**Background**
A builder of assembly and handling machines moves fixtures and trays along short straight paths. It needs an electric linear slider: a body bolted to the machine, and a motor-driven table that carries the load. The machines drop chips and dust from above. A servo driver in the cabinet supplies and controls the motor.

**Goals**
- Stroke 300 mm, mounted horizontally.
- Payload 55 kg, with its centre of mass up to 100 mm from the table's centre in any level direction.
- Speed 600 mm/s; acceleration 2 m/s² with the full payload.
- Push with 200 N continuously at low speed.
- Return to a position within ±0.03 mm.
- Last five million double strokes.
- Keep falling chips away from guides and drive.
- Either end must catch the table with the motor's peak thrust behind it.

**Constraints**
- 3,000 sliders a year.
- At most 700 mm long without leads, 140 mm wide and 65 mm from base to table face; at most 7.5 kg.
- The motor is the plant's standard servo: 200 V, 100 W, 0.32 N m rated, 0.95 N m peak, 5,000 rpm at most. It has a 40 mm square flange, a 30 mm pilot, two M4 screws on a 46 mm circle, an 8 × 25 mm shaft and a 77 mm body.
- The flat machine base has M5 threads in two rows 113 mm apart, three to a row, pitched 180 and 200 mm.
- Loads bolt down with four M6 screws on 84 × 94 mm.
- Flat position switches, 2.8 × 4 mm, must fit on either side.
- Indoor use at 5 to 40 °C. The frame needs an earth point. Leads must not move with the table.

# The design

**1. What the payload does to the guides and the motor**

The payload weighs 55 × 9.81 = 540 N, or 135 N on each of four guide blocks. Its 100 mm offset adds 54 N m. With blocks 64 mm apart along the travel and 55 mm across, the worst diagonal offset brings one block to about 780 N.

The carriage adds about 0.9 kg. At 2 m/s² the moving mass needs 56 × 2 = 112 N, and I allow 14 N for spinning the screw and rotor. That makes 126 N, before friction.

**2. Turning 0.32 N m into 200 N**

A belt on a 16 mm pulley gives 0.32 / 0.008 = 40 N, so it needs a reducer, with its length and play. A ball screw does it directly, and the lead is squeezed from both sides:

- 10 mm lead: 2π × 0.8 × 0.32 / 0.010 = 161 N, too weak.
- 6 mm lead: 600 / 6 = 100 rev/s, or 6,000 rpm, too fast.
- 8 mm lead: 201 N at rated torque, just under 600 N at peak, and 4,500 rpm.

I take a rolled 12 × 8 screw, with graded balls in the nut to take out play.

**3. The motor stands in line**

Folded back beside the body, a 40 mm motor makes the slider 126 + 40 = 166 mm wide, against 140. Under the body it breaks the height limit. In line, the lengths add up to 37 (far housing) + 420 (body) + 64 (motor housing) + 100.5 (motor cover) + 2 (end plate) = 623.5 mm. The body's 420 is the stroke, a 110 mm table and 5 mm at each end.

A jaw coupling, 20 mm across and 30 long, joins the shafts. It is rated 5 N m against 0.95.

**4. The nut hangs between the rails**

With the nut above the guides, its underside rises from 14 to at least 21 mm, the height of the block tops. That lifts the table face from 58 to 65 mm before there is any metal between them. So two size 12 rails lie 55 mm apart with the nut between them, and the screw axis is 26 mm above the base.

Each rail has two long blocks, which turn the pitching moment into plain up and down forces. A block bears about 5.9 kN at rest.

The far rail is screwed against a milled ridge. The near one has 0.5 mm of room beside its ridge and takes its place from the table, so the rails don't fight each other.

**5. The nut pushes but doesn't steer**

A nut bolted rigidly to the table would force the screw to follow the guides. Here two 6 mm steel pins, pressed into the table from the sides, enter the nut by 3 mm each. The nut can slide sideways on their tips. At peak thrust each carries 298 N on a 2 mm lever: 596 N mm / 21 mm³ = 28 MPa.

The nut can't float in height. The pin bores, dowel holes and fixed-bearing seat are therefore each held within a position zone of 0.05 mm. The far bearing's bore needs the same zone, which the model still lacks.

**6. One end of the screw is fixed, the other slides**

Two 8 × 22 × 7 angular contact bearings at the motor end take thrust both ways. At the far end a 6 × 19 × 6 ball bearing slides in its bore. Over 20 K the aluminium body and steel screw differ by 420 × 11.5e-6 × 20 = 0.1 mm, which would otherwise load the bearings.

With a 9.5 mm root, 435 mm between bearings and both ends taken as hinged, the first whirling speed is 1.57 × 0.002375 × 5,120 / 0.435² = 101 Hz, or 6,050 rpm. The nut floats sideways, so at mid-stroke its 0.086 kg lowers this to 6,050 × √(0.242 / (0.242 + 2 × 0.086)) = 4,600 rpm, with 0.242 kg of screw. That is too close to 4,500: before release the screw needs a thicker root or stiffer end bearings, then a test.

**7. A slot that stays shut while the table passes**

Bellows would collect chips in their folds. I use a steel band over the slot. It lies on magnetic strips, rises 7.3 mm over rollers in the table and is laid down again by a nose at each end.

The band is 0.1 mm thick and bends at 25 mm radius: 200,000 × 0.05 / 25.05 = 399 MPa. Hardened 420 stainless bears that repeatedly, and magnets hold it. It is 82 mm wide over a 72 mm slot, so each edge overlaps by 5 mm.

**8. The frame**

A milled plate with bolted side covers has seams and more pieces. One 6063-T6 extrusion gives base, walls, slot lips and switch grooves together. Only the base, ends and rail seats need milling. The M5 bolts go down through open shoulders outside the deck.

The housings and motor cover stay clear of the machine base, so only the body bears on it.

**9. Running out of stroke**

Two polyurethane pads at each end meet the table 3 mm past the stroke. They can be squashed 2 mm before metal meets metal. Peak thrust should squash them about 0.3 mm, an estimate still to be tested.

**10. Leads and earth**

Both leads belong to the motor, which stands still. They leave through a rubber grommet in the end plate, tied to its sleeves. An M4 earth screw sits on a bare face of the motor housing.

**Making, at 3,000 a year**

- Body, table, motor cover: extruded 6063-T6, sawn, milled where they mate, anodised.
- Both housings: die-cast A380 with draft and cored pockets; bearing seats and joint faces are machined.
- Table cap, band holders: moulded acetal. Rollers: turned acetal, so no parting line meets the band.
- Stop pads: moulded polyurethane. Grommet: moulded nitrile rubber.
- Band: hardened strip, cropped and pierced in one die. Band clamps: sawn 304 flat wire.
- Nut pins, bearing retainer, spacer: turned C45; the pins are hardened and ground. Roller shafts: sawn 303 bar.
- End plate and blanking plate: laser-cut 5052.
- Bought: motor, screw and nut, rails and blocks, bearings, lock nut, coupling, magnets, plugs, dowels, bearing clip, cable ties, earth washer, screws.

**Assembly and service**

1. Glue the magnetic strips into the body and press in the dowels.
2. Pin the nut to the table, then screw on the blocks with their rails.
3. Slide this set into the body. Fasten the far rail, then the near one.
4. Drop in the rollers, lay the band over them, slide in the cap and add the holders.
5. Fit the motor housing with its bearings, then the spacer and lock nut.
6. Fit the far bearing and far housing.
7. Clamp the band at the far end, run the table to settle it, then clamp the motor end.
8. Fit coupling and motor. Tighten the screw's hub from below and close the window.
9. Add the motor cover, grommet and end plate.

The band's four clamping screws are reached from above, so it can be changed on the machine.

**Check against the brief**

- Stroke 300 mm: met.
- Payload and offset: met at rest, with 780 N on the worst block against 5.9 kN. For the 5,000,000 × 0.6 m = 3,000 km of running, block life must be worked out from the dynamic rating, with preload and acceleration.
- 600 mm/s: 4,500 rpm, within the motor's 5,000; not shown for whirling, at about 4,600 rpm, until the screw or its bearings are stiffened and tested.
- 2 m/s²: 126 N plus friction is within the rated 201 N up to about 3,000 rpm (100 W / 0.32 N m); from there to 4,500 rpm it draws on the motor's short-time torque, to be tested.
- 200 N push: 201 N at the nut. Guide and band drag come off that, and the loaded guides alone take about 540 × 0.004 = 2 N, so it falls slightly short; by how much is to be tested. Question to the buyer: will a little under 200 N do, or is a special screw of 7.5 mm lead, with 214 N at 4,800 rpm, worth its price, though it would run above the present whirling speed and need still more stiffness? Its 14 N above the need must still be shown to cover the drag.
- ±0.03 mm, five million double strokes and use at 5 to 40 °C: to be tested.
- Chips: the slot is covered throughout; to be tested.
- Peak thrust at the ends: to be tested for a table at rest against the pads; not met for one at speed, which brings 10 J against their 3 J. Before any slider ships, the pads must give way to stronger buffers that stop the table, screw and rotor from full speed against the motor's peak thrust; a longer body for them would lower the whirling speed, so that must then be worked out again and full speed tested at the new length. The model still has the polyurethane pads, the 420 mm body and the 8 mm lead screw.
- Length 625.9 mm over the end screws, width 127 mm over the cast draft, height 58 mm, against 700, 140 and 65 mm: met.
- Mass about 6 kg against 7.5 kg: met, to be confirmed by weighing.
- Interfaces: met, with a 30 mm pilot and M4 on 46 mm for the motor, clearance holes for M5 bolts in rows 113 mm apart at 180 and 200 mm, M6 on 84 × 94 mm, and grooves 3 mm wide at the mouth and 4.2 mm inside for the switches. Earth, still leads: met.
- 3,000 a year: the processes suit it; not costed.

Weak spots that remain:

- A full-speed crash with full payload brings 0.5 × 56 × 0.6² = 10 J. The pads take about 3 J, so the driver must prevent it on any trial slider without the stronger buffers.
- There is no brake, so the slider is for horizontal use only.
- Height errors between nut and screw load the nut up or down, by an estimated 25 N near the stroke's ends.
- The M6 threads go through the 13 mm table edge. A longer screw would score the deck 0.5 mm below.
- The table closes on both housings, so the machine's guard must cover its travel.

design.py (build123d, millimetres) builds the pieces and their assembly, and ends with product, the parts list, where each made piece names the folder of its shop programs. Its other words: bodies: what moves as one, the first standing still; joins: how the copies of a body hold; joints: a tree, each at 0 in the pose drawn; flexible: thin and springy; stops: copies that meet at the end of a range; couples: gears, screws, belts and cables; cables: drawn only; order: each copy with the way it comes from, and how far; show: about six seconds of the product at work; stands: false if it is held, hung or bolted down; mounted: what a wall, door or bench holds; bends: pressed aside as the other moves; in_place: wound, tied or threaded where it sits; carries: the load of its use; yearly: how many are made in a year; spec: the ratings, loads, sizes and flows of such a product; drives: what moves each axis; tools: tool points with their payload; unit: two parts of one bought reducer or screw; tolerances: datums, sizes and fits that matter, by piece. Part 1 of 2:

FILE: design.py
"""Electric slider, size 40: 300 mm stroke, ball screw 12 x 8, in-line 100 W servo motor."""

from math import cos, pi, radians, sin, tan

from build123d import *


# Axis
STROKE = 300
OVERTRAVEL = 3  # at each end, up to the pads
LEAD = 8
AXIS_Z = 26
TABLE_X = 390.5

# Shop sizes
PITCH = {2.5: 0.45, 3: 0.5, 4: 0.7, 5: 0.8, 6: 1}
CLEARANCE = {2.5: 2.9, 3: 3.4, 4: 4.5, 5: 5.5}
FINE_PITCH = 1
STOCK = 0.5  # on sawn ends and cast joint faces
SKIM = 0.3  # on extruded faces that are milled flat
LEAD_IN = 0.3

# Body
BODY_L, BODY_W, SHOULDER_Z = 420, 126, 35.5
DECK_W, DECK_Z = 100, 44.5
EDGE_R, BASE_CHAMFER = 3, 1
FLANK_DEPTH, FLANK_Z = 2.5, (5, 7, 29)
SWITCH_D, SWITCH_MOUTH, SWITCH_Y, SWITCH_Z = 4.2, 3, 47.7, 39.3  # C-slot for flat D-M9 auto switches, 2.8 x 4: they drop in edgewise, and lock after a quarter turn
ROOM_W, FLOOR_Z, MOUTH_W, LIP_Z = 88, 8.5, 72, (36, 40.5)
RIDGE_Y, RIDGE_Z = (16.5, 18), 10  # ridge beside each rail; only the far one is a datum
SEAT_W, SEAT_Z, RAIL_FLOAT = 13, 8, 0.5  # rail seats; the near rail is free to follow the table
MOUNT_X, MOUNT_Y = (-190, -10, 190), 56.5  # for the user's M5 bolts
LOCATE_D, LOCATE_DEPTH, LOCATE_SLOT = 5, 5, 6  # hole and slot for ISO 2338 pins, in base and table
LOCATE_X = 170
TIE_Y, TIE_Z, TIE_L, TIE_THREAD = 54.5, (8, 28), 40, 11.5  # M4 screws of the housings
DOWEL_D, DOWEL_L, DOWEL_Y, DOWEL_Z = 4, 12, 56.5, 18
DOWEL_DEPTH, DOWEL_GRIP, DOWEL_PLAY = 7, 0.02, 0.03  # m6 dowels: pressed into the body, free in the housings
DOWEL_SLOT_L, DOWEL_SLOT_Y, DOWEL_SLOT_CORE = 11, 53.5, 29  # in each housing one dowel has a hole, and the other a level slot

# Seal band
BAND_W, BAND_SEAT_W, BAND_Z = 82, 83, 44.2
BAND_T, BAND_R, BAND_SLOPE = 0.1, 25, 22  # hardened martensitic strip, which the magnets hold; its wave inside the table bends it to 400 MPa
TONGUE_W, TONGUE_L, BAND_GAP = 56, 7.3, 0.3  # its ends, inside the housings
BAND_TAKE_UP = 1.5  # room between its shoulders and the motor housing's crown, into which the slack runs out before it is clamped
STRIP_W, STRIP_T, STRIP_Y, STRIP_L, STRIP_GROOVE = 3, 1.5, 39.2, 419, 3.4  # magnetic strips
CLAMP_L, CLAMP_W, CLAMP_T, CLAMP_R = 58, 5, 2, 0.9  # flat wire, whose round edges lead the band under it
CLAMP_HOLE_D, CLAMP_HOLE_Y = 2.7, 18  # for the far end's M2.5 screws, through clamp and band
CLAMP_IN, CLAMP_SCREW_D, CLAMP_SCREW_L, CLAMP_SCREW_SINK = 4.5, 3, 4, 4
SLOT_H, SLOT_DEPTH, SLOT_W, SLOT_CUTTER = 2.5, 7.6, 76, 25  # slot for tongue and clamp; its round ends stop and centre the clamp

# Both housings; x runs from the joint face away from the body
DRAFT, CORE_DRAFT, PIN_DRAFT = 1, 2, 1  # cast and moulded sides lean for the die
CORNER_R, END_R = 3.4, 2.5
WALL, RIB, POCKET_R, FLOOR_R = 3.5, 3, 2, 0.6
TIE_RECESS_D = 8
PAD_Y, PAD_Z, PAD_D, PAD_STEM_D, PAD_STEM_L, PAD_BOSS_D = 27.5, 28, 12, 7, 6, 13
PAD_HOLE_DEPTH, PAD_CORE_DEPTH, PAD_GRIP, PAD_BARB_D, PAD_BARB_L, PAD_CORE_D = 8, 31, 0.2, 7.6, 2, 3.5
GROOVE_LAND = 1.1  # joint face between a switch groove and the pockets

# Far housing
FAR_L, FAR_Z, FAR_CROWN_X, FAR_CROWN_Z, FAR_TIE_SEAT = 37, 0.5, 26.5, 50.5, 32
FAR_POCKET_Z, FAR_BOSS_D = (5, 39.5), 25
FAR_GUTTER_W, FAR_GUTTER_Z, FAR_GUTTER_L = 17, (41, 46.3), 32  # cores out the web over the bearing, and lies under the band
FAR_BEARING, FAR_BEARING_X, FAR_BORE_DEPTH = (6, 10.2, 19, 6), 2, 11  # shielded 626: bore, inner ring, outside, width
FAR_SCREW_D, FAR_SCREW_L, FAR_NICHE_D = 2.5, 8, 5.4  # the band's screws stand in niches behind the lip, and are reached from above

# Motor housing
HOUSING_L, SHOULDER_L, CROWN_X, CROWN_Z = 64, 35, 24, 50.5
HOUSING_Z = 1.2  # the ridge at the die's parting stays 0.7 above the user's base
SET_Y, PORT_Y, PORT_PLUG_L, PORT_THREAD = 25, 44.5, 5, 9
PARTING_X, TIE_SEAT, PORT_CORE, PORT_DEPTH = 27, 30.5, (3.6, 8), 17
POCKET_Z, POCKET_DEPTH, BOSS_D = (6, 41), (23, 32.5), 29
FIXED_BEARING, FIXED_BEARING_X, SHOULDER_BORE = (8, 12.5, 22, 7), 3, 18  # sealed 708A
CHAMBER_X, CHAMBER_W, CHAMBER_Z, CHAMBER_STEP = (26.5, 74), 49, (41, 45), 35.5  # room for the coupling
NOSE_W, NOSE_H, MOTOR_SEAT, NOSE_BORE = 56, 44.4, 81, 27  # motor seat, inside the cover
PLATE_X, PLATE_W, PLATE_T, PLATE_Z, PLATE_R = 22, 79, 1, 3.5, 3  # blanking plate under the coupling
PLATE_GAP, PLATE_SCREW_Y = 0.5, 35
EARTH_AT, EARTH_FACE_D, EARTH_HOLE_L = (43, 49.8, AXIS_Z), 10, 11  # bare seat of the frame's M4 earth screw
EARTH_WASHER, REAR_BOSS_H = (4.3, 8, 0.5), 7
RETAINER_D, RETAINER_L, RETAINER_BORE, RETAINER_NOSE = 24, 9, 14.5, (21.5, 3)
SPANNER_D, SPANNER_DEPTH, SPANNER_PCD = 2, 3, 18.5
SPACER_D, SPACER_BORE, SPACER_L = 11.5, 8.05, 11
LOCK_AF, LOCK_L, LOCK_PAD = 14, 6.5, (2.4, 0.8)

# Motor, cover and leads
MOTOR_W, MOTOR_L, FLANGE_T, ENCODER_L = 40, 77, 5, 21
PILOT_D, PILOT_L, MOTOR_PCD = 30, 2.5, 46  # standard 40 mm servo flange
SHAFT_D, SHAFT_L, ROTOR_D, ROTOR_Z = 8, 25, 18, (12, 46)
DISC_D, DISC_Z, BOARD_D, BOARD_Z, BOARD_T = 24, 61, 32, 65, 1.6  # the encoder's code disc and board
COUPLING_D, COUPLING_L, HUB_L, HUB_SCREW_Y, HUB_SCREW_SEAT = 20, 30, 10, 6.5, 3
COVER_L, COVER_H, COVER_WALL, END_T = 100.5, 50, 2.5, 2
END_SCREW_PITCH, END_THREAD = (92, 42), 8
COVER_SCREW_Y, COVER_SCREW_L, COVER_SEAT, COVER_THREAD, COVER_BOSS_D = 44, 70, 62, 10, 11.5
COVER_RIB, NOSE_PLAY = (2, 3), 0.3
POWER_D, SIGNAL_D, LEAD_Y, LEAD_Z = 5, 4.5, (23, 35), 8.5
POWER_OUTLET, SIGNAL_OUTLET, OUTLET_L = (24, -11, 20), (26, 8, 64), 14  # across, up and along the motor
LOOP_R, LOOP_Y, LOOP_Z, TAIL_L = 15, 37, 6, (17, 13)  # slack of the encoder lead; the leads' tails outside
NOTCH_W, NOTCH_Z, NOTCH_R, GROMMET_LIP, GROMMET_T = 21, 13.5, 4, 1.5, 2
GROMMET_GRIP, LEAD_GRIP, GROMMET_SLIT = 0.4, 0.25, 0.3  # squeeze a side in the notch and on the leads
SLEEVE_D, SLEEVE_L, TIE_WRAP_W = 7.4, 3.5, 2.5  # a tie squeezes each sleeve of the grommet onto its lead
PLUG_L, POWER_PLUG_W, SIGNAL_PLUG_W = 22, 10, 14

# Guides and screw
RAIL_W, RAIL_H, RAIL_L, RAIL_Y, RAIL_PITCH, RAIL_HOLES = 12, 8, 418, 27.5, 25, 17  # MGN12
RACE_D, RACE_Z, GUIDE_PLAY, RAIL_SINK = 2.4, 5.5, 0.03, 4.5
BLOCK_W, BLOCK_H, BLOCK_L, BLOCK_STEEL_L, BLOCK_GAP = 27, 13, 45.4, 32.4, 3  # MGN12H; two come preloaded on each rail, as a matched set
BLOCK_X, BLOCK_PITCH, BLOCK_THREAD = 32, 20, 3.5
SCREW_D, SCREW_ROOT, BALL_TRACK, BALL_PCD, SCREW_TURNS = 12, 9.5, 2.5, 12.3, 48
SCREW_END_D, JOURNAL_GRIP, CLIP_GROOVE, CLIP_D, CLIP_T = 6, 0.005, 4, 9, 0.7  # the far journal is ground k5
NUT_D, NUT_L, NUT_CAP_L, NUT_SPIGOT = 24, 40, 6, (19, 3)
PIN_D, PIN_L, PIN_TIP_L, PIN_SEAT = 6, 24, 3.5, 33  # nut pins, hardened and ground
PIN_GRIP, PIN_PLAY = 0.03, 0.01  # ground h6 and tight in the table's H7 bores right up to the saddle; the nut slides sideways on their tips
PIN_HEAD, PIN_RELIEF = (9, 6), (5.4, 2)  # the head has a groove like the relief, for a puller
IN_LINE = 0.05  # zone of position for each bore that sets the height of screw or nut

# Table
TABLE_L, TABLE_W, TABLE_Z, WING_Z, TABLE_R = 110, 105, 58, 45, 2
CAP_W, CAP_Z = 82.5, 57.5
CAP_T, CAP_TONGUE, CAP_PLAY, CAP_RIB = 2.5, (1.3, 1.3), 0.3, (1.4, 2)
CHANNEL_Z, NECK_W, FOOT_W, FOOT_T, SADDLE_D = 50, 67, 85, 5, 25
DATUM_H, PIN_NOTCH = 1.5, 16
KEEL_L, KEEL_Z = 16, 17  # a rib between the blocks leaves 1.5 d from the nut pins to the edge, and passes 1 above the rails
VOID_Y, VOID_Z = (14, 21), (35, 41)
PAD_STEP, PAD_STEP_Z = 4, 37  # each end is stepped back where it meets the pads
RELIEF_L, RELIEF_W, RELIEF_Z, RELIEF_CUTTER = 4, 85, (48, 50.5), 10  # the channel's floor falls away under the band at each end
LOAD_PITCH = (84, 94)  # four M6 for the load
SMALL_X = (-32.5, -17.5, 13.5, 28.5)  # M4, on the near strip; turned half round on the far one
SMALL_THREAD, ACCESS_D = 6, 6.2
MAGNET_D, MAGNET_T = 6, 3
ROLLER_D, ROLLER_L, ROLLER_BORE, ROLLER_X, ROLLER_Y, ROLLER_Z = 8, 9.5, 3.1, 48, (-26.5, 0, 26.5), 47.5
ROLLER_POCKET, ROLLER_POCKET_Z = (11, 10, 1.5), 43
AXLE_D, AXLE_L, AXLE_SLOT = 3, 73, (75, 3.1)
HOLDER_L, HOLDER_NOSE_W, HOLDER_NOSE_Z, HOLDER_STEP, HOLDER_R = 23.5, 76, 53.5, 0.3, 1.5
HOLDER_Z = CAP_Z  # below the table's face, so that a long load bears on metal only
RAMP_W, RAMP_Z, RAMP_FLARE = (89, 78.5), 57.3, (12, 8)
HOLDER_SCREW_Y, HOLDER_SCREW_Z, HOLDER_RECESS_D = 45.5, 51.5, 7.5
HOLDER_WALL, HOLDER_SEAT, HOLDER_THREAD, TUNNEL_W, TUNNEL_Z = 2.5, 14, 7, 79, 52
HOLDER_CORE, HOLDER_BOSS_D, HOLDER_LUG, SOLE_PLAY = (4, 8.9, 0.8), 6.6, (1.2, 1.5, 2), 0.3
GATE_POCKET, GATE_POCKET_DEPTH = (12, 2.6), 0.8  # in the holder's joint face, for the gate's stub on the cap's end

# Places that follow from these
BODY_X = FAR_L + BODY_L / 2
HOUSING_X = FAR_L + BODY_L
MOTOR_X = HOUSING_X + MOTOR_SEAT
END_X = HOUSING_X + HOUSING_L + COVER_L
FOOT_Z = SEAT_Z + BLOCK_H
CROWN_TOP = CROWN_Z + PARTING_X * tan(radians(DRAFT))
# Two pads bear the peak thrust with 0.3 of squash, and take some 3 J over their travel; then the table meets the housing, with the holder still clear
PAD_TRAVEL = (BODY_L - TABLE_L - STROKE) / 2 - OVERTRAVEL
PAD_T = PAD_TRAVEL + PAD_STEP
RETAINER_X = FIXED_BEARING_X + 2 * FIXED_BEARING[3]
RETAINER_THREAD_X = RETAINER_X + 1.5 * FINE_PITCH
LOCK_X = RETAINER_X + SPACER_L
COUPLING_X = MOTOR_SEAT - SHAFT_L + HUB_L - COUPLING_L
PLATE_L = HOUSING_L - PLATE_X - 2 * PLATE_GAP
PLATE_MID = (HOUSING_L + PLATE_X) / 2
BAND_X = (FAR_L - FAR_CROWN_X + BAND_GAP - TABLE_X, HOUSING_X + CROWN_X - BAND_TAKE_UP - TABLE_X)
BAND_HOLE_X = FAR_L - FAR_CROWN_X - TABLE_X
GROOVE_Y, GROOVE_Z = CAP_W / 2 + CAP_TONGUE[0], (CAP_Z - CAP_T, CAP_Z - CAP_T + CAP_TONGUE[1] + CAP_PLAY)
BAND_RISE = ROLLER_Z + ROLLER_D / 2 - BAND_Z
BAND_RAMP = (BAND_RISE - (2 * BAND_R + BAND_T) * (1 - cos(radians(BAND_SLOPE)))) / sin(radians(BAND_SLOPE))
BAND_FOOT = ROLLER_X + (2 * BAND_R + BAND_T) * sin(radians(BAND_SLOPE)) + BAND_RAMP * cos(radians(BAND_SLOPE))
NOTCH_Y = sum(LEAD_Y) / 2
COVER_FLOOR = AXIS_Z - COVER_H / 2 + COVER_WALL
LEAD_OUT = END_X + END_T + GROMMET_T
POWER_START = (MOTOR_X + POWER_OUTLET[2] + OUTLET_L / 2, POWER_OUTLET[0], AXIS_Z + POWER_OUTLET[1])
SIGNAL_START = (MOTOR_X + SIGNAL_OUTLET[2] - OUTLET_L / 2, SIGNAL_OUTLET[0], AXIS_Z + SIGNAL_OUTLET[1])
POWER_END = (LEAD_OUT + TAIL_L[0], LEAD_Y[0] - 0.5, POWER_PLUG_W / 2)
SIGNAL_END = (LEAD_OUT + TAIL_L[1], LEAD_Y[1], SIGNAL_PLUG_W / 2)

SIDES = (-1, 1)
MOUNT_HOLES = [(x, s * MOUNT_Y) for s in SIDES for x in MOUNT_X[::-s]]
RAIL_X = [(k - (RAIL_HOLES - 1) / 2) * RAIL_PITCH for k in range(RAIL_HOLES)]
RAIL_SCREWS = [(x, s * RAIL_Y) for s in SIDES for x in RAIL_X[::-s]]
TIES = [(s * TIE_Y, z) for s in SIDES for z in TIE_Z]
DOWELS = [(s * DOWEL_Y, DOWEL_Z) for s in SIDES]  # two in each joint set the housing's bearing in line with the rails
FAR_DOWEL, DOWEL = DOWELS[:1], DOWELS[1:]
FAR_DOWEL_SLOT, DOWEL_SLOT = [(DOWEL_SLOT_Y, DOWEL_Z)], [(-DOWEL_SLOT_Y, DOWEL_Z)]
PADS = [(s * PAD_Y, PAD_Z) for s in SIDES]
BLOCKS = [(e * BLOCK_X, s * RAIL_Y) for s in SIDES for e in SIDES]
BLOCK_SCREWS = [(x + e * BLOCK_PITCH / 2, y + s * BLOCK_PITCH / 2) for x, y in BLOCKS for s in SIDES for e in SIDES]
LOAD_HOLES = [(e * LOAD_PITCH[0] / 2, s * LOAD_PITCH[1] / 2) for s in SIDES for e in SIDES]
SMALL_HOLES = [(-s * x, s * LOAD_PITCH[1] / 2) for s in SIDES for x in SMALL_X]
STRIP_MIDDLES = [(0, s * LOAD_PITCH[1] / 2) for s in SIDES]
ROLLERS = [(e * ROLLER_X, y) for e in SIDES for y in ROLLER_Y]
HOLDER_SCREWS = [(s * HOLDER_SCREW_Y, HOLDER_SCREW_Z) for s in SIDES]
MOTOR_HOLE = MOTOR_PCD / 2 * cos(radians(45))
MOTOR_SCREWS = [(s * MOTOR_HOLE, AXIS_Z + s * MOTOR_HOLE) for s in SIDES]
COVER_SCREWS = [(s * COVER_SCREW_Y, AXIS_Z) for s in SIDES]
END_SCREWS = [(s * END_SCREW_PITCH[0] / 2, AXIS_Z + e * END_SCREW_PITCH[1] / 2) for s in SIDES for e in SIDES]
FAR_SCREWS = [(FAR_CROWN_X, s * CLAMP_HOLE_Y) for s in SIDES]
SET_SCREWS = [(CROWN_X + CLAMP_IN, s * SET_Y) for s in SIDES]
PORTS = [(CROWN_X + CLAMP_IN, s * PORT_Y) for s in SIDES]
PLATE_SCREWS = [(PLATE_MID, s * PLATE_SCREW_Y) for s in SIDES]

UP = (Align.CENTER, Align.CENTER, Align.MIN)
DOWN = (Align.CENTER, Align.CENTER, Align.MAX)
CUT = Mode.SUBTRACT


def outline(corners, plane=Plane.XY):
    """A sketch through corners (u, v) or (u, v, radius)."""
    turning = sum(a[0] * b[1] - a[1] * b[0] for a, b in zip(corners, corners[1:] + corners[:1]))
    with BuildSketch(plane) as sketch:
        with BuildLine():
            Polyline(*[c[:2] for c in corners[::1 if turning > 0 else -1]], close=True)
        make_face()
        for u, v, radius in (c for c in corners if len(c) == 3):
            fillet(sketch.vertices().sort_by_distance((u, v, 0))[0], radius)
    return sketch.sketch


def symmetric(half):
    return half + [(-c[0], *c[1:]) for c in reversed(half)]


def turned(steps):
    """A solid of revolution about z through (diameter, z)."""
    with BuildPart() as part:
        revolve(outline([(d / 2, z) for d, z in steps], Plane.XZ), Axis.Z)
    return part.part


def drill_point(d):
    return d / 2 / tan(radians(70))


def tap_drill_depth(d, thread):
    return thread + 3 * PITCH[d]


def tapped(d, thread, depth=None):
    """A blind coarse thread with its core hole, down from z = 0."""
    core, depth = d - PITCH[d], depth or tap_drill_depth(d, thread)
    return turned([(0, 0), (d, 0), (d, -thread), (core, -thread), (core, -depth), (0, -depth - drill_point(core))])


def drilled(d, depth):
    """A blind hole with a lead-in, down from z = 0."""
    return turned([(0, 0), (d + 2 * LEAD_IN, 0), (d, -LEAD_IN), (d, -depth), (0, -depth - drill_point(d))])


def reamed(d, depth):
    """A blind reamed hole over its pilot, down from z = 0."""
    pilot = round(d) - 0.2
    return turned([(0, 0), (d + 2 * LEAD_IN, 0), (d, -LEAD_IN), (d, -depth), (pilot, -depth), (pilot, -depth - 1), (0, -depth - 1 - drill_point(pilot))])


def facing(x, way, points):
    """Places on an end face at x whose z looks along way * X, at each (y, z)."""
    return [Location((x, y, z), (0, 90 * way, 0)) for y, z in points]


def level(z, points, way=1):
    """Places on a face at height z that looks up, or down, at each (x, y)."""
    return [Location((x, y, z), (0 if way > 0 else 180, 0, 0)) for x, y in points]


def body_section():
    side, deck, room, datum = BODY_W / 2, DECK_W / 2, ROOM_W / 2, RAIL_Y - RAIL_W / 2 + SKIM
    with BuildSketch(Plane.YZ) as section:
        add(outline(symmetric([
            (side - BASE_CHAMFER - SKIM, -SKIM), (side, BASE_CHAMFER), (side, FLANK_Z[0]), (side - FLANK_DEPTH, FLANK_Z[1]),
            (side - FLANK_DEPTH, FLANK_Z[2], 0.5), (side, FLANK_Z[2], 0.4), (side, SHOULDER_Z, EDGE_R), (deck, SHOULDER_Z, 0.4),
            (deck, DECK_Z, EDGE_R), (BAND_SEAT_W / 2, DECK_Z), (BAND_SEAT_W / 2, BAND_Z), (MOUTH_W / 2, BAND_Z, 0.4),
            (MOUTH_W / 2, LIP_Z[1], 1), (room, LIP_Z[0], 3), (room, FLOOR_Z, 2),
            (datum, FLOOR_Z), (datum, RIDGE_Z), (RIDGE_Y[1], RIDGE_Z, 1), (RIDGE_Y[0], FLOOR_Z, 1)])))
        for s in SIDES:
            with Locations((s * SWITCH_Y, SWITCH_Z)):
                Circle(SWITCH_D / 2, mode=CUT)
            with Locations((s * deck, SWITCH_Z)):
                Rectangle(SWITCH_D, SWITCH_MOUTH, mode=CUT)
            with Locations((s * STRIP_Y, BAND_Z)):
                Rectangle(STRIP_GROOVE, 2 * STRIP_T, mode=CUT)
    return section.sketch


def make_body():
    tie_hole, dowel_hole = tapped(4, TIE_THREAD), drilled(DOWEL_D - DOWEL_GRIP, DOWEL_DEPTH)
    with BuildPart() as body:
        extrude(body_section(), BODY_L / 2, both=True)
        split(bisect_by=Plane.XY)
        with Locations(*level(SEAT_Z, [(0, s * (RAIL_Y + (SEAT_W - RAIL_W) / 2)) for s in SIDES])):
            Box(BODY_L, SEAT_W, RAIL_H, align=UP, mode=CUT)
        with Locations((0, RAIL_FLOAT - RAIL_Y, SEAT_Z)):
            Box(BODY_L, RAIL_W, RAIL_H, align=UP, mode=CUT)
        with Locations(*RAIL_SCREWS):
            Hole(3 / 2, SEAT_Z)
        with Locations(*MOUNT_HOLES):
            Hole(CLEARANCE[5] / 2)
        with BuildSketch():
            with Locations((LOCATE_X, 0)):
                Circle(LOCATE_D / 2)
            with Locations((-LOCATE_X, 0)):
                SlotOverall(LOCATE_SLOT, LOCATE_D)
        extrude(amount=LOCATE_DEPTH, mode=CUT)
        for e in SIDES:
            with Locations(*facing(e * BODY_L / 2, e, TIES)):
                add(tie_hole, mode=CUT)
            with Locations(*facing(e * BODY_L / 2, e, DOWELS)):
                add(dowel_hole, mode=CUT)
    return body.part


def drafted_block(parting, end, width, z0, z1, end_radius=0):
    """A block that tapers from the die's parting to its end; its sizes hold at the joint face."""
    grow = abs(parting) * tan(radians(DRAFT))
    way = 1 if end > parting else -1
    with BuildPart() as block:
        with BuildSketch(Plane((parting, 0, (z0 + z1) / 2), (0, way, 0), (way, 0, 0))):
            RectangleRounded(width + 2 * grow, z1 - z0 + 2 * grow, CORNER_R)
        extrude(amount=abs(end - parting), taper=DRAFT)
        if end_radius:
            fillet(block.faces().sort_by(Axis.X)[-1].edges(), end_radius)
    return block.part


def deck_step(crown_x, crown_z):
    """The side view of what lies above a housing's deck, in front of its rounded crown."""
    lean = (crown_z - DECK_Z) * tan(radians(CORE_DRAFT))
    back, sky = crown_x + 2 * EDGE_R, crown_z + EDGE_R
    return outline([(-WALL, DECK_Z), (crown_x, DECK_Z), (crown_x + lean, crown_z, EDGE_R), (back, crown_z), (back, sky), (-WALL, sky)], Plane.XZ)


def deck_edges(part):
    on_deck = [e for e in part.edges().filter_by(GeomType.LINE) if abs(e.center().Z - DECK_Z) < 0.01]
    return [e for e in on_deck if abs(e.tangent_at().X) > 0.9]


def rib_pockets(boss_d, floor, roof):
    """The four pockets of a joint face, between the ribs that carry the bearing and the pads. The face shuts the ends of the switch grooves."""
    wall, bay, top, eave = TIE_Y - 5, DOWEL_Y - 4, SWITCH_Y - SWITCH_D / 2 - GROOVE_LAND, DECK_Z - 2.5
    side = [(wall, floor), (wall, DOWEL_Z - 8), (bay, DOWEL_Z - 4), (bay, DOWEL_Z + 4), (wall, DOWEL_Z + 8),
            (wall, TIE_Z[1] + 4), (top, SHOULDER_Z + 1), (top, eave), (top - 4, eave), (top - 7, roof)]
    with BuildSketch(Plane.YZ.offset(-STOCK)) as plan:
        add(outline(symmetric(side)))
        with Locations((0, AXIS_Z)):
            Circle(boss_d / 2, mode=CUT)
            Rectangle(0.7 * boss_d, roof, align=(Align.CENTER, Align.MIN), mode=CUT)
        with Locations(*PADS):
            Circle(PAD_BOSS_D / 2, mode=CUT)
        with Locations((0, AXIS_Z), *PADS):
            Rectangle(RIB, 2 * roof, mode=CUT)
        fillet(plan.vertices().filter_by(lambda v: min(abs(v.Y - AXIS_Z), abs(v.Y - PAD_Z)) > 0.01 or abs(v.X) > wall - 1), POCKET_R)
    return plan.sketch.faces().sort_by(lambda f: abs(f.center().Y))


def pockets(faces, depth):
    """The cores that sink these faces, with draft and a round floor edge."""
    with BuildPart() as cores:
        extrude(faces, depth, taper=CORE_DRAFT)
        floors = cores.faces().filter_by(lambda f: abs(abs(f.center().X - faces[0].center().X) - depth) < 0.01)
        fillet(floors.edges(), FLOOR_R)
    return cores.part


def core_pin(d, depth, draft=PIN_DRAFT):
    """A cored hole, d at its mouth, down from z = 0."""
    return turned([(0, 0), (d, 0), (d - 2 * depth * tan(radians(draft)), -depth), (0, -depth)])


def dowel_slot(depth, stock=0):
    """The slot of a housing's second dowel, down from z = 0: as milled, or with stock and draft as cast."""
    with BuildPart() as slot:
        with BuildSketch(-Plane.XY):
            SlotOverall(DOWEL_SLOT_L - stock, DOWEL_D + DOWEL_PLAY - stock, rotation=90)
        extrude(amount=depth, taper=PIN_DRAFT if stock else 0)
    return slot.part


def tie_core(seat, end):
    """The cored hole of a housing screw and the recess for its head, along z."""
    mouth = CLEARANCE[4] + 2 * (seat + STOCK) * tan(radians(PIN_DRAFT))
    floor = TIE_RECESS_D - 2 * (end - seat) * tan(radians(CORE_DRAFT))
    return turned([(0, -STOCK), (mouth, -STOCK), (CLEARANCE[4], seat), (floor, seat), (TIE_RECESS_D, end), (0, end)])


def band_slot(crown_x, stock=0):
    with BuildSketch(Plane.XY.offset(BAND_Z)) as slot:
        with Locations((crown_x + SLOT_DEPTH - SLOT_CUTTER / 2, 0)):
            SlotOverall(SLOT_W - 2 * stock, SLOT_CUTTER - 2 * stock, rotation=90)
    return slot.sketch


def slot_core(crown_x):
    """The band's slot as cast, and the trough in the deck that leads the tongue to it."""
    closing, fall = SLOT_DEPTH * tan(radians(1.5)), (crown_x + STOCK) * tan(radians(DRAFT))
    low, high, end = BAND_Z + 0.25, BAND_Z + SLOT_H - 0.25, crown_x + SLOT_DEPTH
    with BuildPart() as core:
        extrude(outline([(crown_x - 1, low), (crown_x, low), (end, low + closing), (end, high - closing), (crown_x, high), (crown_x - 1, high)], Plane.XZ), SLOT_W, both=True)
        extrude(band_slot(crown_x, SKIM), SLOT_H, mode=Mode.INTERSECT)
        extrude(outline([(-STOCK, BAND_Z - fall), (crown_x, BAND_Z), (crown_x, DECK_Z), (-STOCK, DECK_Z)], Plane.XZ), SLOT_W / 2 + STOCK, both=True)
    return core.part


def far_housing_casting():
    depth = FAR_L - WALL + STOCK
    tie_hole, bearing_core = tie_core(FAR_TIE_SEAT, FAR_L), core_pin(FAR_BEARING[2] - STOCK, depth, CORE_DRAFT)
    pad_core, knock_out = core_pin(PAD_STEM_D - STOCK, PAD_CORE_DEPTH), core_pin(DOWEL_D + STOCK, FAR_L - DOWEL_L)
    dowel_core, dowel_blade = core_pin(DOWEL_D - 0.8, DOWEL_L + STOCK), dowel_slot(DOWEL_SLOT_CORE, STOCK)
    with BuildPart() as casting:
        add(drafted_block(-STOCK, FAR_L, DECK_W, DOWEL_Z, FAR_CROWN_Z, END_R))
        extrude(deck_step(FAR_CROWN_X, FAR_CROWN_Z - SKIM), BODY_W, both=True, mode=CUT)
        fillet(deck_edges(casting), EDGE_R)
        add(drafted_block(-STOCK, FAR_L, BODY_W, FAR_Z, SHOULDER_Z, END_R))
        with Locations((FAR_CROWN_X, 0, BAND_Z)):
            Box(FAR_L, BAND_SEAT_W, DECK_Z - BAND_Z, align=(Align.MAX, Align.CENTER, Align.MIN), mode=CUT)
        add(slot_core(FAR_CROWN_X), mode=CUT)
        gutter = outline(symmetric([(FAR_GUTTER_W / 2, z, POCKET_R) for z in FAR_GUTTER_Z]), Plane.YZ.offset(-STOCK))
        add(pockets(gutter.faces(), FAR_GUTTER_L + STOCK), mode=CUT)
        add(pockets(rib_pockets(FAR_BOSS_D, *FAR_POCKET_Z), depth), mode=CUT)
        with Locations(*facing(-STOCK, -1, [(0, AXIS_Z)])):
            add(bearing_core, mode=CUT)
        with Locations(*facing(-STOCK, -1, PADS)):
            add(pad_core, mode=CUT)
        with Locations(*facing(0, 1, TIES)):
            add(tie_hole, mode=CUT)
        with Locations(*facing(FAR_L, 1, FAR_DOWEL)):
            add(knock_out, mode=CUT)
        with Locations(*facing(-STOCK, -1, FAR_DOWEL)):
            add(dowel_core, mode=CUT)
        with Locations(*facing(-STOCK, -1, FAR_DOWEL_SLOT)):
            add(dowel_blade, mode=CUT)
    return casting.part


def make_far_housing():
    bore = FAR_BEARING[2]
    seat = turned([(0, 0), (bore + 1, 0), (bore, 0.5), (bore, FAR_BORE_DEPTH), (0, FAR_BORE_DEPTH)])
    pad_hole, dowel_hole = drilled(PAD_STEM_D, PAD_HOLE_DEPTH), reamed(DOWEL_D + DOWEL_PLAY, DOWEL_DEPTH)
    with BuildPart() as housing:
        add(far_housing_casting())
        split(bisect_by=Plane.YZ)
        for hole, points, way in ((seat, [(0, AXIS_Z)], 1), (pad_hole, PADS, -1), (dowel_hole, FAR_DOWEL, -1), (dowel_slot(DOWEL_DEPTH), FAR_DOWEL_SLOT, -1)):
            with Locations(*facing(0, way, points)):
                add(hole, mode=CUT)
        extrude(band_slot(FAR_CROWN_X), SLOT_H, mode=CUT)
        with Locations(*level(BAND_Z, FAR_SCREWS)):
            Cylinder(FAR_NICHE_D / 2, FAR_CROWN_Z - BAND_Z, align=UP, mode=CUT)
            Hole(FAR_SCREW_D / 2, FAR_SCREW_L)
    return housing.part


def coupling_chamber():
    """The room that the bottom slide leaves in the motor housing."""
    with BuildPart() as chamber:
        for x0, top in zip((CHAMBER_X[0], CHAMBER_STEP), CHAMBER_Z):
            with BuildSketch():
                with Locations(((x0 + CHAMBER_X[1]) / 2, 0)):
                    RectangleRounded(CHAMBER_X[1] - x0, CHAMBER_W, CORNER_R)
            extrude(amount=top, taper=CORE_DRAFT)
    return chamber.part


def bearing_core():
    """The room that the axial slide leaves in the motor housing, along z."""
    slope, bore = 2 * tan(radians(PIN_DRAFT)), FIXED_BEARING[2] - STOCK
    start, step, end = FIXED_BEARING_X + STOCK, CHAMBER_X[0] + WALL, MOTOR_SEAT + STOCK
    return turned([(0, start), (bore - slope * (step - start), start), (bore, step), (NOSE_BORE - 2 * slope * (end - step), step), (NOSE_BORE, end), (0, end)])


def motor_housing_casting():
    tie_hole, axial_core, knock_out = tie_core(TIE_SEAT, SHOULDER_L), bearing_core(), core_pin(DOWEL_D + 2, SHOULDER_L - DOWEL_L)
    dowel_core, dowel_blade = core_pin(DOWEL_D - 0.8, DOWEL_L + STOCK), dowel_slot(DOWEL_SLOT_CORE, STOCK)
    pad_core, throat = core_pin(PAD_STEM_D - STOCK, PAD_CORE_DEPTH), core_pin(SHOULDER_BORE, FIXED_BEARING_X + 2 * STOCK, CORE_DRAFT)
    port_core = core_pin(*PORT_CORE)
    inner, outer, boss = NOSE_W / 2 + 0.5, DECK_W / 2 - WALL, COVER_SCREW_Y - 4
    floor, roof, under, over = PLATE_Z + 4.5, CROWN_Z - WALL, AXIS_Z - REAR_BOSS_H / 2, AXIS_Z + REAR_BOSS_H / 2
    rear = [(inner, floor), (outer, floor), (outer, under), (boss, under), (boss, over), (outer, over), (outer, roof), (inner, roof)]
    with BuildPart() as casting:
        for end in (-STOCK, HOUSING_L):
            add(drafted_block(PARTING_X, end, DECK_W, HOUSING_Z, CROWN_Z))
        extrude(deck_step(CROWN_X, CROWN_Z + 2 * SKIM), BODY_W, both=True, mode=CUT)
        fillet(deck_edges(casting), EDGE_R)
        add(drafted_block(PARTING_X, -STOCK, BODY_W, HOUSING_Z, SHOULDER_Z))
        add(drafted_block(PARTING_X, SHOULDER_L, BODY_W, HOUSING_Z, SHOULDER_Z, END_R))
        with Locations((CROWN_X, 0, BAND_Z)):
            Box(HOUSING_L, BAND_SEAT_W, DECK_Z - BAND_Z, align=(Align.MAX, Align.CENTER, Align.MIN), mode=CUT)
        add(slot_core(CROWN_X), mode=CUT)
        with Locations(*level(CROWN_Z + STOCK, PORTS)):
            add(port_core, mode=CUT)
        # The nose carries the motor and pilots its cover
        with BuildSketch(Plane.YZ.offset(HOUSING_L)):
            with Locations((0, AXIS_Z)):
                RectangleRounded(NOSE_W, NOSE_H, POCKET_R)
        extrude(amount=MOTOR_SEAT + STOCK - HOUSING_L, taper=DRAFT)
        # Pockets from both ends, and the coupling's chamber from below
        front = rib_pockets(BOSS_D, *POCKET_Z)
        add(pockets(front[:2], POCKET_DEPTH[0] + STOCK), mode=CUT)
        add(pockets(front[2:], POCKET_DEPTH[1] + STOCK), mode=CUT)
        back = Plane((HOUSING_L, 0, 0), (0, -1, 0), (-1, 0, 0))
        add(pockets([outline([(s * y, z, POCKET_R) for y, z in rear], back).face() for s in SIDES], HOUSING_L - CHAMBER_STEP), mode=CUT)
        add(coupling_chamber(), mode=CUT)
        with BuildSketch():
            with Locations((PLATE_X - 0.2, 0)):
                RectangleRounded(HOUSING_L, PLATE_W + 3 * PLATE_GAP, PLATE_R, align=(Align.MIN, Align.CENTER))
        extrude(amount=PLATE_Z, taper=2 * CORE_DRAFT, mode=CUT)
        for core, x, way, points in ((axial_core, 0, 1, [(0, AXIS_Z)]), (throat, -STOCK, -1, [(0, AXIS_Z)]), (pad_core, -STOCK, -1, PADS),
                                     (tie_hole, 0, 1, TIES), (knock_out, SHOULDER_L, 1, DOWEL), (dowel_core, -STOCK, -1, DOWEL), (dowel_blade, -STOCK, -1, DOWEL_SLOT)):
            with Locations(*facing(x, way, points)):
                add(core, mode=CUT)
    return casting.part


def make_motor_housing():
    bore, core, pilot_floor = FIXED_BEARING[2], RETAINER_D - FINE_PITCH, MOTOR_SEAT - PILOT_L - 0.5
    seat = turned([(0, FIXED_BEARING_X), (bore, FIXED_BEARING_X), (bore, RETAINER_X - 1), (core, RETAINER_X - 0.5), (core, RETAINER_THREAD_X),
                   (RETAINER_D, RETAINER_THREAD_X), (RETAINER_D, CHAMBER_STEP), (0, CHAMBER_STEP)])
    pilot = turned([(0, pilot_floor), (PILOT_D, pilot_floor), (PILOT_D, MOTOR_SEAT - 0.5), (PILOT_D + 1, MOTOR_SEAT), (0, MOTOR_SEAT)])
    port = tapped(5, PORT_THREAD, PORT_DEPTH)
    holes = ((seat, 0, 1, [(0, AXIS_Z)]), (pilot, 0, 1, [(0, AXIS_Z)]), (drilled(PAD_STEM_D, PAD_HOLE_DEPTH), 0, -1, PADS),
             (reamed(DOWEL_D + DOWEL_PLAY, DOWEL_DEPTH), 0, -1, DOWEL), (dowel_slot(DOWEL_DEPTH), 0, -1, DOWEL_SLOT), (tapped(4, COVER_THREAD), HOUSING_L, 1, COVER_SCREWS))
    with BuildPart() as housing:
        add(motor_housing_casting())
        split(bisect_by=Plane.YZ)
        split(bisect_by=Plane.YZ.offset(MOTOR_SEAT), keep=Keep.BOTTOM)
        for hole, x, way, points in holes:
            with Locations(*facing(x, way, points)):
                add(hole, mode=CUT)
        with Locations(*facing(MOTOR_SEAT, 1, MOTOR_SCREWS)):
            Hole(4 / 2, 2 * FLANGE_T)
        extrude(band_slot(CROWN_X), SLOT_H, mode=CUT)
        with Locations(*level(CROWN_TOP, SET_SCREWS)):
            CounterSinkHole(CLAMP_SCREW_D / 2, CLAMP_SCREW_SINK / 2, CROWN_TOP - BAND_Z - SLOT_H, 90)
        with Locations(Location(EARTH_AT, (-90, 0, 0))):
            Cylinder(EARTH_FACE_D / 2, WALL, align=UP, mode=CUT)
            Hole(4 / 2, EARTH_HOLE_L)
        # M5 suction ports into the outer pockets
        with Locations(*level(CROWN_Z, PORTS)):
            add(port, mode=CUT)
            Cylinder(5 / 2, EDGE_R, align=UP, mode=CUT)
        with Locations(*PLATE_SCREWS):
            Hole(3 / 2, DOWEL_Z)
    return housing.part


def table_section():
    side, neck, foot, channel, lip = TABLE_W / 2, NECK_W / 2, FOOT_W / 2, BAND_SEAT_W / 2, CAP_W / 2
    datum = RAIL_Y + BLOCK_W / 2 - SKIM
    with BuildSketch(Plane.YZ) as section:
        add(outline(symmetric([
            (neck, KEEL_Z, 0.5), (neck, FOOT_Z - SKIM), (datum, FOOT_Z - SKIM), (datum, FOOT_Z - DATUM_H), (foot, FOOT_Z - DATUM_H, 0.5), (foot, FOOT_Z + FOOT_T, 1),
            (neck, FOOT_Z + FOOT_T, 0.5), (neck, WING_Z, 0.5), (side, WING_Z, 0.5), (side, TABLE_Z + SKIM, TABLE_R + SKIM), (lip, TABLE_Z + SKIM),
            (lip, GROOVE_Z[1]), (GROOVE_Y, GROOVE_Z[1]), (GROOVE_Y, GROOVE_Z[0]), (channel, GROOVE_Z[0]), (channel, CHANNEL_Z, 0.4)])))
        with Locations((0, AXIS_Z - SADDLE_D / 2)):
            SlotCenterToCenter(SADDLE_D, SADDLE_D, rotation=90, mode=CUT)
        with Locations(*[(s * sum(VOID_Y) / 2, sum(VOID_Z) / 2) for s in SIDES]):
            RectangleRounded(VOID_Y[1] - VOID_Y[0], VOID_Z[1] - VOID_Z[0], 1, mode=CUT)
    return section.sketch


def make_table():
    small_hole, holder_hole, pin_hole = tapped(4, SMALL_THREAD), tapped(3, HOLDER_THREAD), drilled(PIN_D, PIN_L)
    with BuildPart() as table:
        extrude(table_section(), TABLE_L / 2, both=True)
        split(bisect_by=Plane.XY.offset(TABLE_Z), keep=Keep.BOTTOM)
        # Block seats on both sides of the keel; each pair of blocks is pushed out against its edge
        with BuildSketch(Plane.XY.offset(FOOT_Z)):
            Rectangle(TABLE_L, 2 * RAIL_Y + BLOCK_W)
            Rectangle(KEEL_L, NECK_W, mode=CUT)
        extrude(amount=KEEL_Z - FOOT_Z, mode=CUT)
        with Locations(*[(e * TABLE_L / 2, 0, PAD_STEP_Z) for e in SIDES]):
            Box(2 * PAD_STEP, TABLE_W, PAD_STEP_Z, align=DOWN, mode=CUT)
        with Locations(*level(CHANNEL_Z, BLOCK_SCREWS)):
            CounterBoreHole(CLEARANCE[3] / 2, ACCESS_D / 2, CHANNEL_Z - FOOT_Z - FOOT_T)
        # Nut pins, with a notch in the foot for each head
        with BuildSketch(Plane.XY.offset(AXIS_Z + PIN_HEAD[0] / 2)):
            with Locations(*[(0, s * (PIN_SEAT + PIN_NOTCH / 2)) for s in SIDES]):
                RectangleRounded(PIN_NOTCH, PIN_NOTCH, (PIN_NOTCH - PIN_HEAD[0]) / 2)
        extrude(amount=-PIN_NOTCH, mode=CUT)
        with Locations(*[Location((0, s * PIN_SEAT, AXIS_Z), (-90 * s, 0, 0)) for s in SIDES]):
            add(pin_hole, mode=CUT)
        # The user's holes
        with Locations(*level(TABLE_Z, LOAD_HOLES)):
            Hole(6 / 2, TABLE_Z - WING_Z)
        with Locations(*level(TABLE_Z, SMALL_HOLES)):
            add(small_hole, mode=CUT)
        with BuildSketch(Plane.XY.offset(TABLE_Z)):
            with Locations(STRIP_MIDDLES[0]):
                Circle(LOCATE_D / 2)
            with Locations(STRIP_MIDDLES[1]):
                SlotOverall(LOCATE_SLOT, LOCATE_D, rotation=90)
        extrude(amount=-LOCATE_DEPTH, mode=CUT)
        # Rollers and their shafts
        with BuildSketch(Plane.XY.offset(CHANNEL_Z)):
            with Locations(*ROLLERS):
                RectangleRounded(*ROLLER_POCKET)
        extrude(amount=ROLLER_POCKET_Z - CHANNEL_Z, mode=CUT)
        with BuildSketch(Plane.XY.offset(CHANNEL_Z)):
            with GridLocations(2 * ROLLER_X, 0, 2, 1):
                SlotOverall(*AXLE_SLOT, rotation=90)
        extrude(amount=ROLLER_Z - AXLE_D / 2 - CHANNEL_Z, mode=CUT)
        with BuildSketch(Plane.XY.offset(RELIEF_Z[0])):
            with GridLocations(TABLE_L - 2 * RELIEF_L + RELIEF_CUTTER, 0, 2, 1):
                SlotOverall(RELIEF_W, RELIEF_CUTTER, rotation=90)
        extrude(amount=RELIEF_Z[1] - RELIEF_Z[0], mode=CUT)
        with Locations(*level(WING_Z, STRIP_MIDDLES)):
            Hole((MAGNET_D + 0.1) / 2, MAGNET_T)
        for e in SIDES:
            with Locations(*facing(e * TABLE_L / 2, e, HOLDER_SCREWS)):
                add(holder_hole, mode=CUT)
    return table.part


def make_table_cap():
    length, width = TABLE_L - 2 * CAP_PLAY, CAP_W - 2 * CAP_PLAY
    with BuildPart() as cap:
        with BuildSketch():
            Rectangle(length, width)
        extrude(amount=CAP_T, taper=DRAFT)
        with BuildSketch():
            tongues = Rectangle(length - 2 * HOLDER_LUG[2], width + 2 * CAP_TONGUE[0])
            chamfer(tongues.vertices(), 1)
        extrude(amount=CAP_TONGUE[1], taper=DRAFT)
        # Ribs stiffen it, and keep the band down on its rollers
        with BuildSketch(-Plane.XY):
            with Locations(*[(0, y) for y in ROLLER_Y]):
                SlotOverall(length - 4, CAP_RIB[0])
        extrude(amount=CAP_RIB[1], taper=DRAFT)
        underside = cap.faces().filter_by_position(Axis.Z, 0, 0).sort_by(SortBy.AREA)[-1]
        fillet([edge for root in underside.inner_wires() for edge in root.edges()], FLOOR_R)
    return cap.part


def holder_tunnel():
    """The room inside a band holder: high under its ramp, low over the band's edges."""
    inside, sole = HOLDER_L - HOLDER_WALL, BAND_Z - 2
    drop, lean = (RAMP_Z - HOLDER_NOSE_Z) * inside / HOLDER_L, inside * tan(radians(DRAFT))
    with BuildPart() as tunnel:
        for width, tops in ((TUNNEL_W, (RAMP_Z - HOLDER_WALL, RAMP_Z - HOLDER_WALL - drop)), (BAND_SEAT_W + 2 * lean, (TUNNEL_Z, WING_Z + 1))):
            for x, half, top in zip((0, inside), (width / 2, width / 2 - lean), tops):
                with BuildSketch(Plane.YZ.offset(x)):
                    add(outline(symmetric([(half, sole), (half, top, FLOOR_R)])))
            loft(ruled=True)
    return tunnel.part


def make_band_holder():
    side = TABLE_W / 2
    recess = core_pin(HOLDER_RECESS_D, HOLDER_L - HOLDER_SEAT, CORE_DRAFT)
    screw_hole = core_pin(CLEARANCE[3] + 0.5, HOLDER_SEAT)
    with BuildPart() as holder:
        with BuildSketch(Plane.YZ):
            with Locations((0, (HOLDER_Z + WING_Z) / 2)):
                Rectangle(TABLE_W, HOLDER_Z - WING_Z)
        extrude(amount=HOLDER_L - HOLDER_STEP, taper=DRAFT / 2)
        fillet(holder.edges().filter_by(lambda e: e.center().X > 1 and e.center().Z > WING_Z + 1), HOLDER_R)
        # The ramp between the two screw bosses
        for x, width, z in zip((0, HOLDER_L), RAMP_W, (RAMP_Z, HOLDER_NOSE_Z)):
            with BuildSketch(Plane.YZ.offset(x)):
                Polygon(*symmetric([(width / 2, z), (width / 2 + RAMP_FLARE[0], z + RAMP_FLARE[1])]), align=None)
        loft(ruled=True, mode=CUT)
        # The nose, whose sole brings the band back to its magnets
        sole, heel = BAND_Z + BAND_T + SOLE_PLAY, HOLDER_L - HOLDER_WALL
        brow = HOLDER_NOSE_Z + (RAMP_Z - HOLDER_NOSE_Z) * HOLDER_WALL / HOLDER_L
        with Locations((heel, 0, WING_Z)):
            Box(HOLDER_WALL, HOLDER_NOSE_W, TABLE_Z - WING_Z, align=(Align.MIN, Align.CENTER, Align.MIN), mode=CUT)
        nose = [(heel, sole + LEAD_IN), (heel + 1, sole), (HOLDER_L, sole, 0.4), (HOLDER_L, HOLDER_NOSE_Z, HOLDER_R), (heel, brow)]
        extrude(outline(nose, Plane.XZ), HOLDER_NOSE_W / 2, both=True)
        add(holder_tunnel(), mode=CUT)
        # Room for the stub of the cap's gate
        with BuildSketch(Plane.YZ):
            with Locations((0, CAP_Z - CAP_T)):
                RectangleRounded(*GATE_POCKET, FLOOR_R)
        extrude(amount=GATE_POCKET_DEPTH, taper=2 * CORE_DRAFT, mode=CUT)
        # The bosses are cored from the table's side
        with BuildSketch(Plane.YZ):
            with Locations(*[(s * (side - HOLDER_CORE[0]), (HOLDER_Z + WING_Z) / 2) for s in SIDES]):
                RectangleRounded(*HOLDER_CORE)
            with Locations(*HOLDER_SCREWS):
                Circle(HOLDER_BOSS_D / 2, mode=CUT)
        extrude(amount=HOLDER_SEAT - HOLDER_WALL, taper=DRAFT, mode=CUT)
        with Locations(*facing(HOLDER_L, 1, HOLDER_SCREWS)):
            add(recess, mode=CUT)
        with Locations(*facing(0, -1, HOLDER_SCREWS)):
            add(screw_hole, mode=CUT)
        # Two lugs enter the cap's grooves in the table, and set its height against the band's lift
        with BuildSketch(Plane((0, 0, sum(GROOVE_Z) / 2), (0, -1, 0), (-1, 0, 0))):
            with GridLocations(2 * GROOVE_Y - CAP_PLAY - HOLDER_LUG[0], 0, 2, 1):
                Rectangle(*HOLDER_LUG[:2])
        extrude(amount=HOLDER_LUG[2], taper=2 * CORE_DRAFT)
    return holder.part


def make_roller():
    with BuildPart() as roller:
        Cylinder(ROLLER_D / 2, ROLLER_L)
        chamfer(roller.edges().filter_by(GeomType.CIRCLE), LEAD_IN)
        Hole(ROLLER_BORE / 2)
    return roller.part


def make_roller_shaft():
    with BuildPart() as shaft:
        Cylinder(AXLE_D / 2, AXLE_L)
        chamfer(shaft.edges().filter_by(GeomType.CIRCLE), LEAD_IN)
    return shaft.part


def band_plan(x0, x1):
    """The band's outline between shoulders at x0 and x1, with a tongue beyond each."""
    half = [(x0 - TONGUE_L, TONGUE_W / 2, 2), (x0, TONGUE_W / 2, 1), (x0, BAND_W / 2),
            (x1, BAND_W / 2), (x1, TONGUE_W / 2, 1), (x1 + TONGUE_L, TONGUE_W / 2, 2)]
    return half + [(x, -y, *r) for x, y, *r in reversed(half)]


def make_seal_band():
    """As it lies, about the middle of the table; the wave travels with the table."""
    half_turn = tan(radians(BAND_SLOPE / 2))
    faces = []
    for z, foot_r, crest_r in ((BAND_Z, BAND_R + BAND_T, BAND_R), (BAND_Z + BAND_T, BAND_R, BAND_R + BAND_T)):
        wave = symmetric([(foot_r * half_turn - BAND_FOOT, z, foot_r), (-ROLLER_X - crest_r * half_turn, z + BAND_RISE, crest_r)])
        faces.append([(BAND_X[0] - 2 * TONGUE_L, z), *wave, (BAND_X[1] + 2 * TONGUE_L, z)])
    with BuildPart() as band:
        extrude(outline(faces[0] + faces[1][::-1], Plane.XZ), BAND_W, both=True)
        extrude(outline(band_plan(*BAND_X)), TABLE_Z, mode=Mode.INTERSECT)
        with Locations(*[(BAND_HOLE_X, s * CLAMP_HOLE_Y, BAND_Z) for s in SIDES]):
            Hole(CLAMP_HOLE_D / 2)
    return band.part


def make_band_clamp():
    with BuildPart() as clamp:
        with BuildSketch(Plane.XZ):
            RectangleRounded(CLAMP_W, CLAMP_T, CLAMP_R, align=(Align.CENTER, Align.MIN))
        extrude(amount=CLAMP_L / 2, both=True)
        with GridLocations(0, 2 * CLAMP_HOLE_Y, 1, 2):
            Hole(CLAMP_HOLE_D / 2)
    return clamp.part

def motor_cover_section():
    with BuildSketch(Plane.YZ) as section:
        with Locations((0, AXIS_Z)):
            RectangleRounded(DECK_W, COVER_H, EDGE_R)
        # Screw bosses in the corners and on both sides, and two ribs that flank the housing's nose
        y, z, rib, boss = DECK_W / 2 - COVER_WALL, COVER_H / 2 - COVER_WALL, NOSE_W / 2 + NOSE_PLAY, COVER_BOSS_D / 2
        corner_y, corner_z = (p / 2 - WALL for p in END_SCREW_PITCH)
        low = [(corner_y, -z, 0.6), (corner_y, -corner_z, 3), (y, -corner_z, 0.6), (y, -boss, 1), (COVER_SCREW_Y - boss, -boss, 5)]
        back, tip = rib + COVER_RIB[0], z - COVER_RIB[1]
        high = [(u, -v, r) for u, v, r in reversed(low)] + [(back, z, 0.4), (back, tip, 0.9), (rib, tip, 0.9), (rib, z, 0.4)]
        add(outline(symmetric([(u, AXIS_Z + v, r) for u, v, r in low + high])), mode=CUT)
        with Locations(*COVER_SCREWS):
            Circle(CLEARANCE[4] / 2, mode=CUT)
    return section.sketch


def make_motor_cover():
    end_hole = tapped(3, END_THREAD)
    with BuildPart() as cover:
        extrude(motor_cover_section(), COVER_L)
        with Locations(*facing(COVER_L, 1, COVER_SCREWS)):
            Hole(TIE_RECESS_D / 2, COVER_L - COVER_SEAT)
        with Locations(*facing(COVER_L, 1, END_SCREWS)):
            add(end_hole, mode=CUT)
    return cover.part


def end_cover_plan():
    y, z0, z1 = DECK_W / 2, AXIS_Z - COVER_H / 2, AXIS_Z + COVER_H / 2
    left, right = NOTCH_Y - NOTCH_W / 2, NOTCH_Y + NOTCH_W / 2
    return [(-y, z0, EDGE_R), (left, z0, 1), (left, NOTCH_Z, NOTCH_R), (right, NOTCH_Z, NOTCH_R), (right, z0, 1), (y, z0, EDGE_R), (y, z1, EDGE_R), (-y, z1, EDGE_R)]


def make_end_cover():
    with BuildPart() as cover:
        extrude(outline(end_cover_plan()), END_T)
        with Locations(*END_SCREWS):
            Hole(CLEARANCE[3] / 2)
    return cover.part


def make_blanking_plate():
    with BuildPart() as plate:
        with BuildSketch():
            RectangleRounded(PLATE_L, PLATE_W, PLATE_R)
        extrude(amount=PLATE_T)
        with GridLocations(0, 2 * PLATE_SCREW_Y, 1, 2):
            Hole(CLEARANCE[3] / 2)
    return plate.part


def make_grommet():
    """Drawn free. The motor cover's floor is y = 0, and the end cover lies between z = 0 and END_T."""
    with BuildPart() as grommet:
        for z, thick, lip in ((-GROMMET_T, GROMMET_T, GROMMET_LIP), (0, END_T, GROMMET_GRIP), (END_T, GROMMET_T, GROMMET_LIP)):
            half = [(NOTCH_W / 2 + lip, -GROMMET_GRIP), (NOTCH_W / 2 + lip, NOTCH_Z - COVER_FLOOR + lip, NOTCH_R + lip)]
            extrude(outline(symmetric(half), Plane.XY.offset(z)), thick)
        # Each lead goes in sideways through a slit, with its plug on
        for y, d in zip(LEAD_Y, (POWER_D, SIGNAL_D)):
            with Locations((y - NOTCH_Y, LEAD_Z - COVER_FLOOR, -GROMMET_T)):
                Cylinder(SLEEVE_D / 2, SLEEVE_L, align=DOWN)
                Hole(d / 2 - LEAD_GRIP)
                Box(GROMMET_SLIT, LEAD_Z, NOTCH_W, align=(Align.CENTER, Align.MAX, Align.CENTER), mode=CUT)
    return grommet.part


def make_stop_pad():
    """Its head bears on the housing's milled face, and two barbs on its hollow stem hold it there."""
    stem, crown, hollow = PAD_STEM_D + PAD_GRIP, PAD_D - 2 * PAD_T * tan(radians(DRAFT)), core_pin(PAD_CORE_D, PAD_STEM_L + PAD_T / 2)
    barbs = [(d, k * PAD_BARB_L + rise - PAD_STEM_L) for k in (1, 2) for d, rise in ((PAD_BARB_D, 0), (stem, LEAD_IN))]
    with BuildPart() as pad:
        add(turned([(0, -PAD_STEM_L), (PAD_STEM_D - 1, -PAD_STEM_L), *barbs, (stem, 0), (PAD_D, 0), (crown, PAD_T), (0, PAD_T)]))
        fillet(pad.faces().sort_by(Axis.Z)[-1].edges(), 0.5)
        with Locations(*level(-PAD_STEM_L, [(0, 0)], -1)):
            add(hollow, mode=CUT)
    return pad.part


def make_nut_pin():
    (head_d, head_h), (relief_d, relief_l), tip, shank = PIN_HEAD, PIN_RELIEF, PIN_D - PIN_PLAY, PIN_D + PIN_GRIP
    step, collar = PIN_TIP_L - PIN_L, (head_h - relief_l) / 2
    with BuildPart() as pin:
        add(turned([(0, -PIN_L), (tip - 2 * LEAD_IN, -PIN_L), (tip, LEAD_IN - PIN_L), (tip, step), (shank, step), (shank, -relief_l), (relief_d, -relief_l), (relief_d, 0),
                    (head_d, 0), (head_d, collar), (relief_d, collar), (relief_d, head_h - collar), (head_d, head_h - collar), (head_d, head_h), (0, head_h)]))
    return pin.part


def make_bearing_retainer():
    nose_d, nose_l = RETAINER_NOSE
    spanner_hole = turned([(0, 0), (SPANNER_D, 0), (SPANNER_D, -SPANNER_DEPTH), (0, -SPANNER_DEPTH - drill_point(SPANNER_D))])
    with BuildPart() as retainer:
        add(turned([(RETAINER_BORE, 0), (nose_d - 2 * LEAD_IN, 0), (nose_d, LEAD_IN), (nose_d, nose_l), (RETAINER_D - 1.4, nose_l),
                    (RETAINER_D, nose_l + 0.7), (RETAINER_D, RETAINER_L), (RETAINER_BORE, RETAINER_L)]))
        with Locations((0, 0, RETAINER_L)), PolarLocations(SPANNER_PCD / 2, 4):
            add(spanner_hole, mode=CUT)
    return retainer.part


def make_spacer():
    with BuildPart() as spacer:
        Cylinder(SPACER_D / 2, SPACER_L, align=UP)
        Hole(SPACER_BORE / 2)
        chamfer(spacer.edges().filter_by(GeomType.CIRCLE), LEAD_IN)
    return spacer.part


# Bought parts


def make_rail():
    with BuildPart() as rail:
        with BuildSketch(Plane.YZ) as section:
            Rectangle(RAIL_W, RAIL_H, align=(Align.CENTER, Align.MIN))
            chamfer(section.vertices(), 0.5)
            with Locations(*[(s * RAIL_W / 2, RACE_Z) for s in SIDES]):
                Circle(RACE_D / 2, mode=CUT)
        extrude(amount=RAIL_L / 2, both=True)
        chamfer(rail.faces().filter_by(Axis.X).edges(), LEAD_IN)
        with Locations(*[(x, 0, RAIL_H) for x in RAIL_X]):
            CounterBoreHole(3.5 / 2, 6 / 2, RAIL_SINK)
    return rail.part


def make_guide_block():
    with BuildPart() as block:
        with Locations((0, 0, BLOCK_GAP)):
            Box(BLOCK_L, BLOCK_W - 0.6, BLOCK_H - BLOCK_GAP - 0.5, align=UP)
            Box(BLOCK_STEEL_L, BLOCK_W, BLOCK_H - BLOCK_GAP, align=UP)
        with BuildSketch(Plane.YZ):
            Rectangle(RAIL_W + 2 * GUIDE_PLAY, 2 * (RAIL_H + LEAD_IN))
            with Locations(*[(s * RAIL_W / 2, RACE_Z) for s in SIDES]):
                Circle(RACE_D / 2 - GUIDE_PLAY, mode=CUT)
        extrude(amount=BLOCK_L, both=True, mode=CUT)
        with Locations((0, 0, BLOCK_H)), GridLocations(BLOCK_PITCH, BLOCK_PITCH, 2, 2):
            Hole(3 / 2, BLOCK_THREAD)
    return block.part
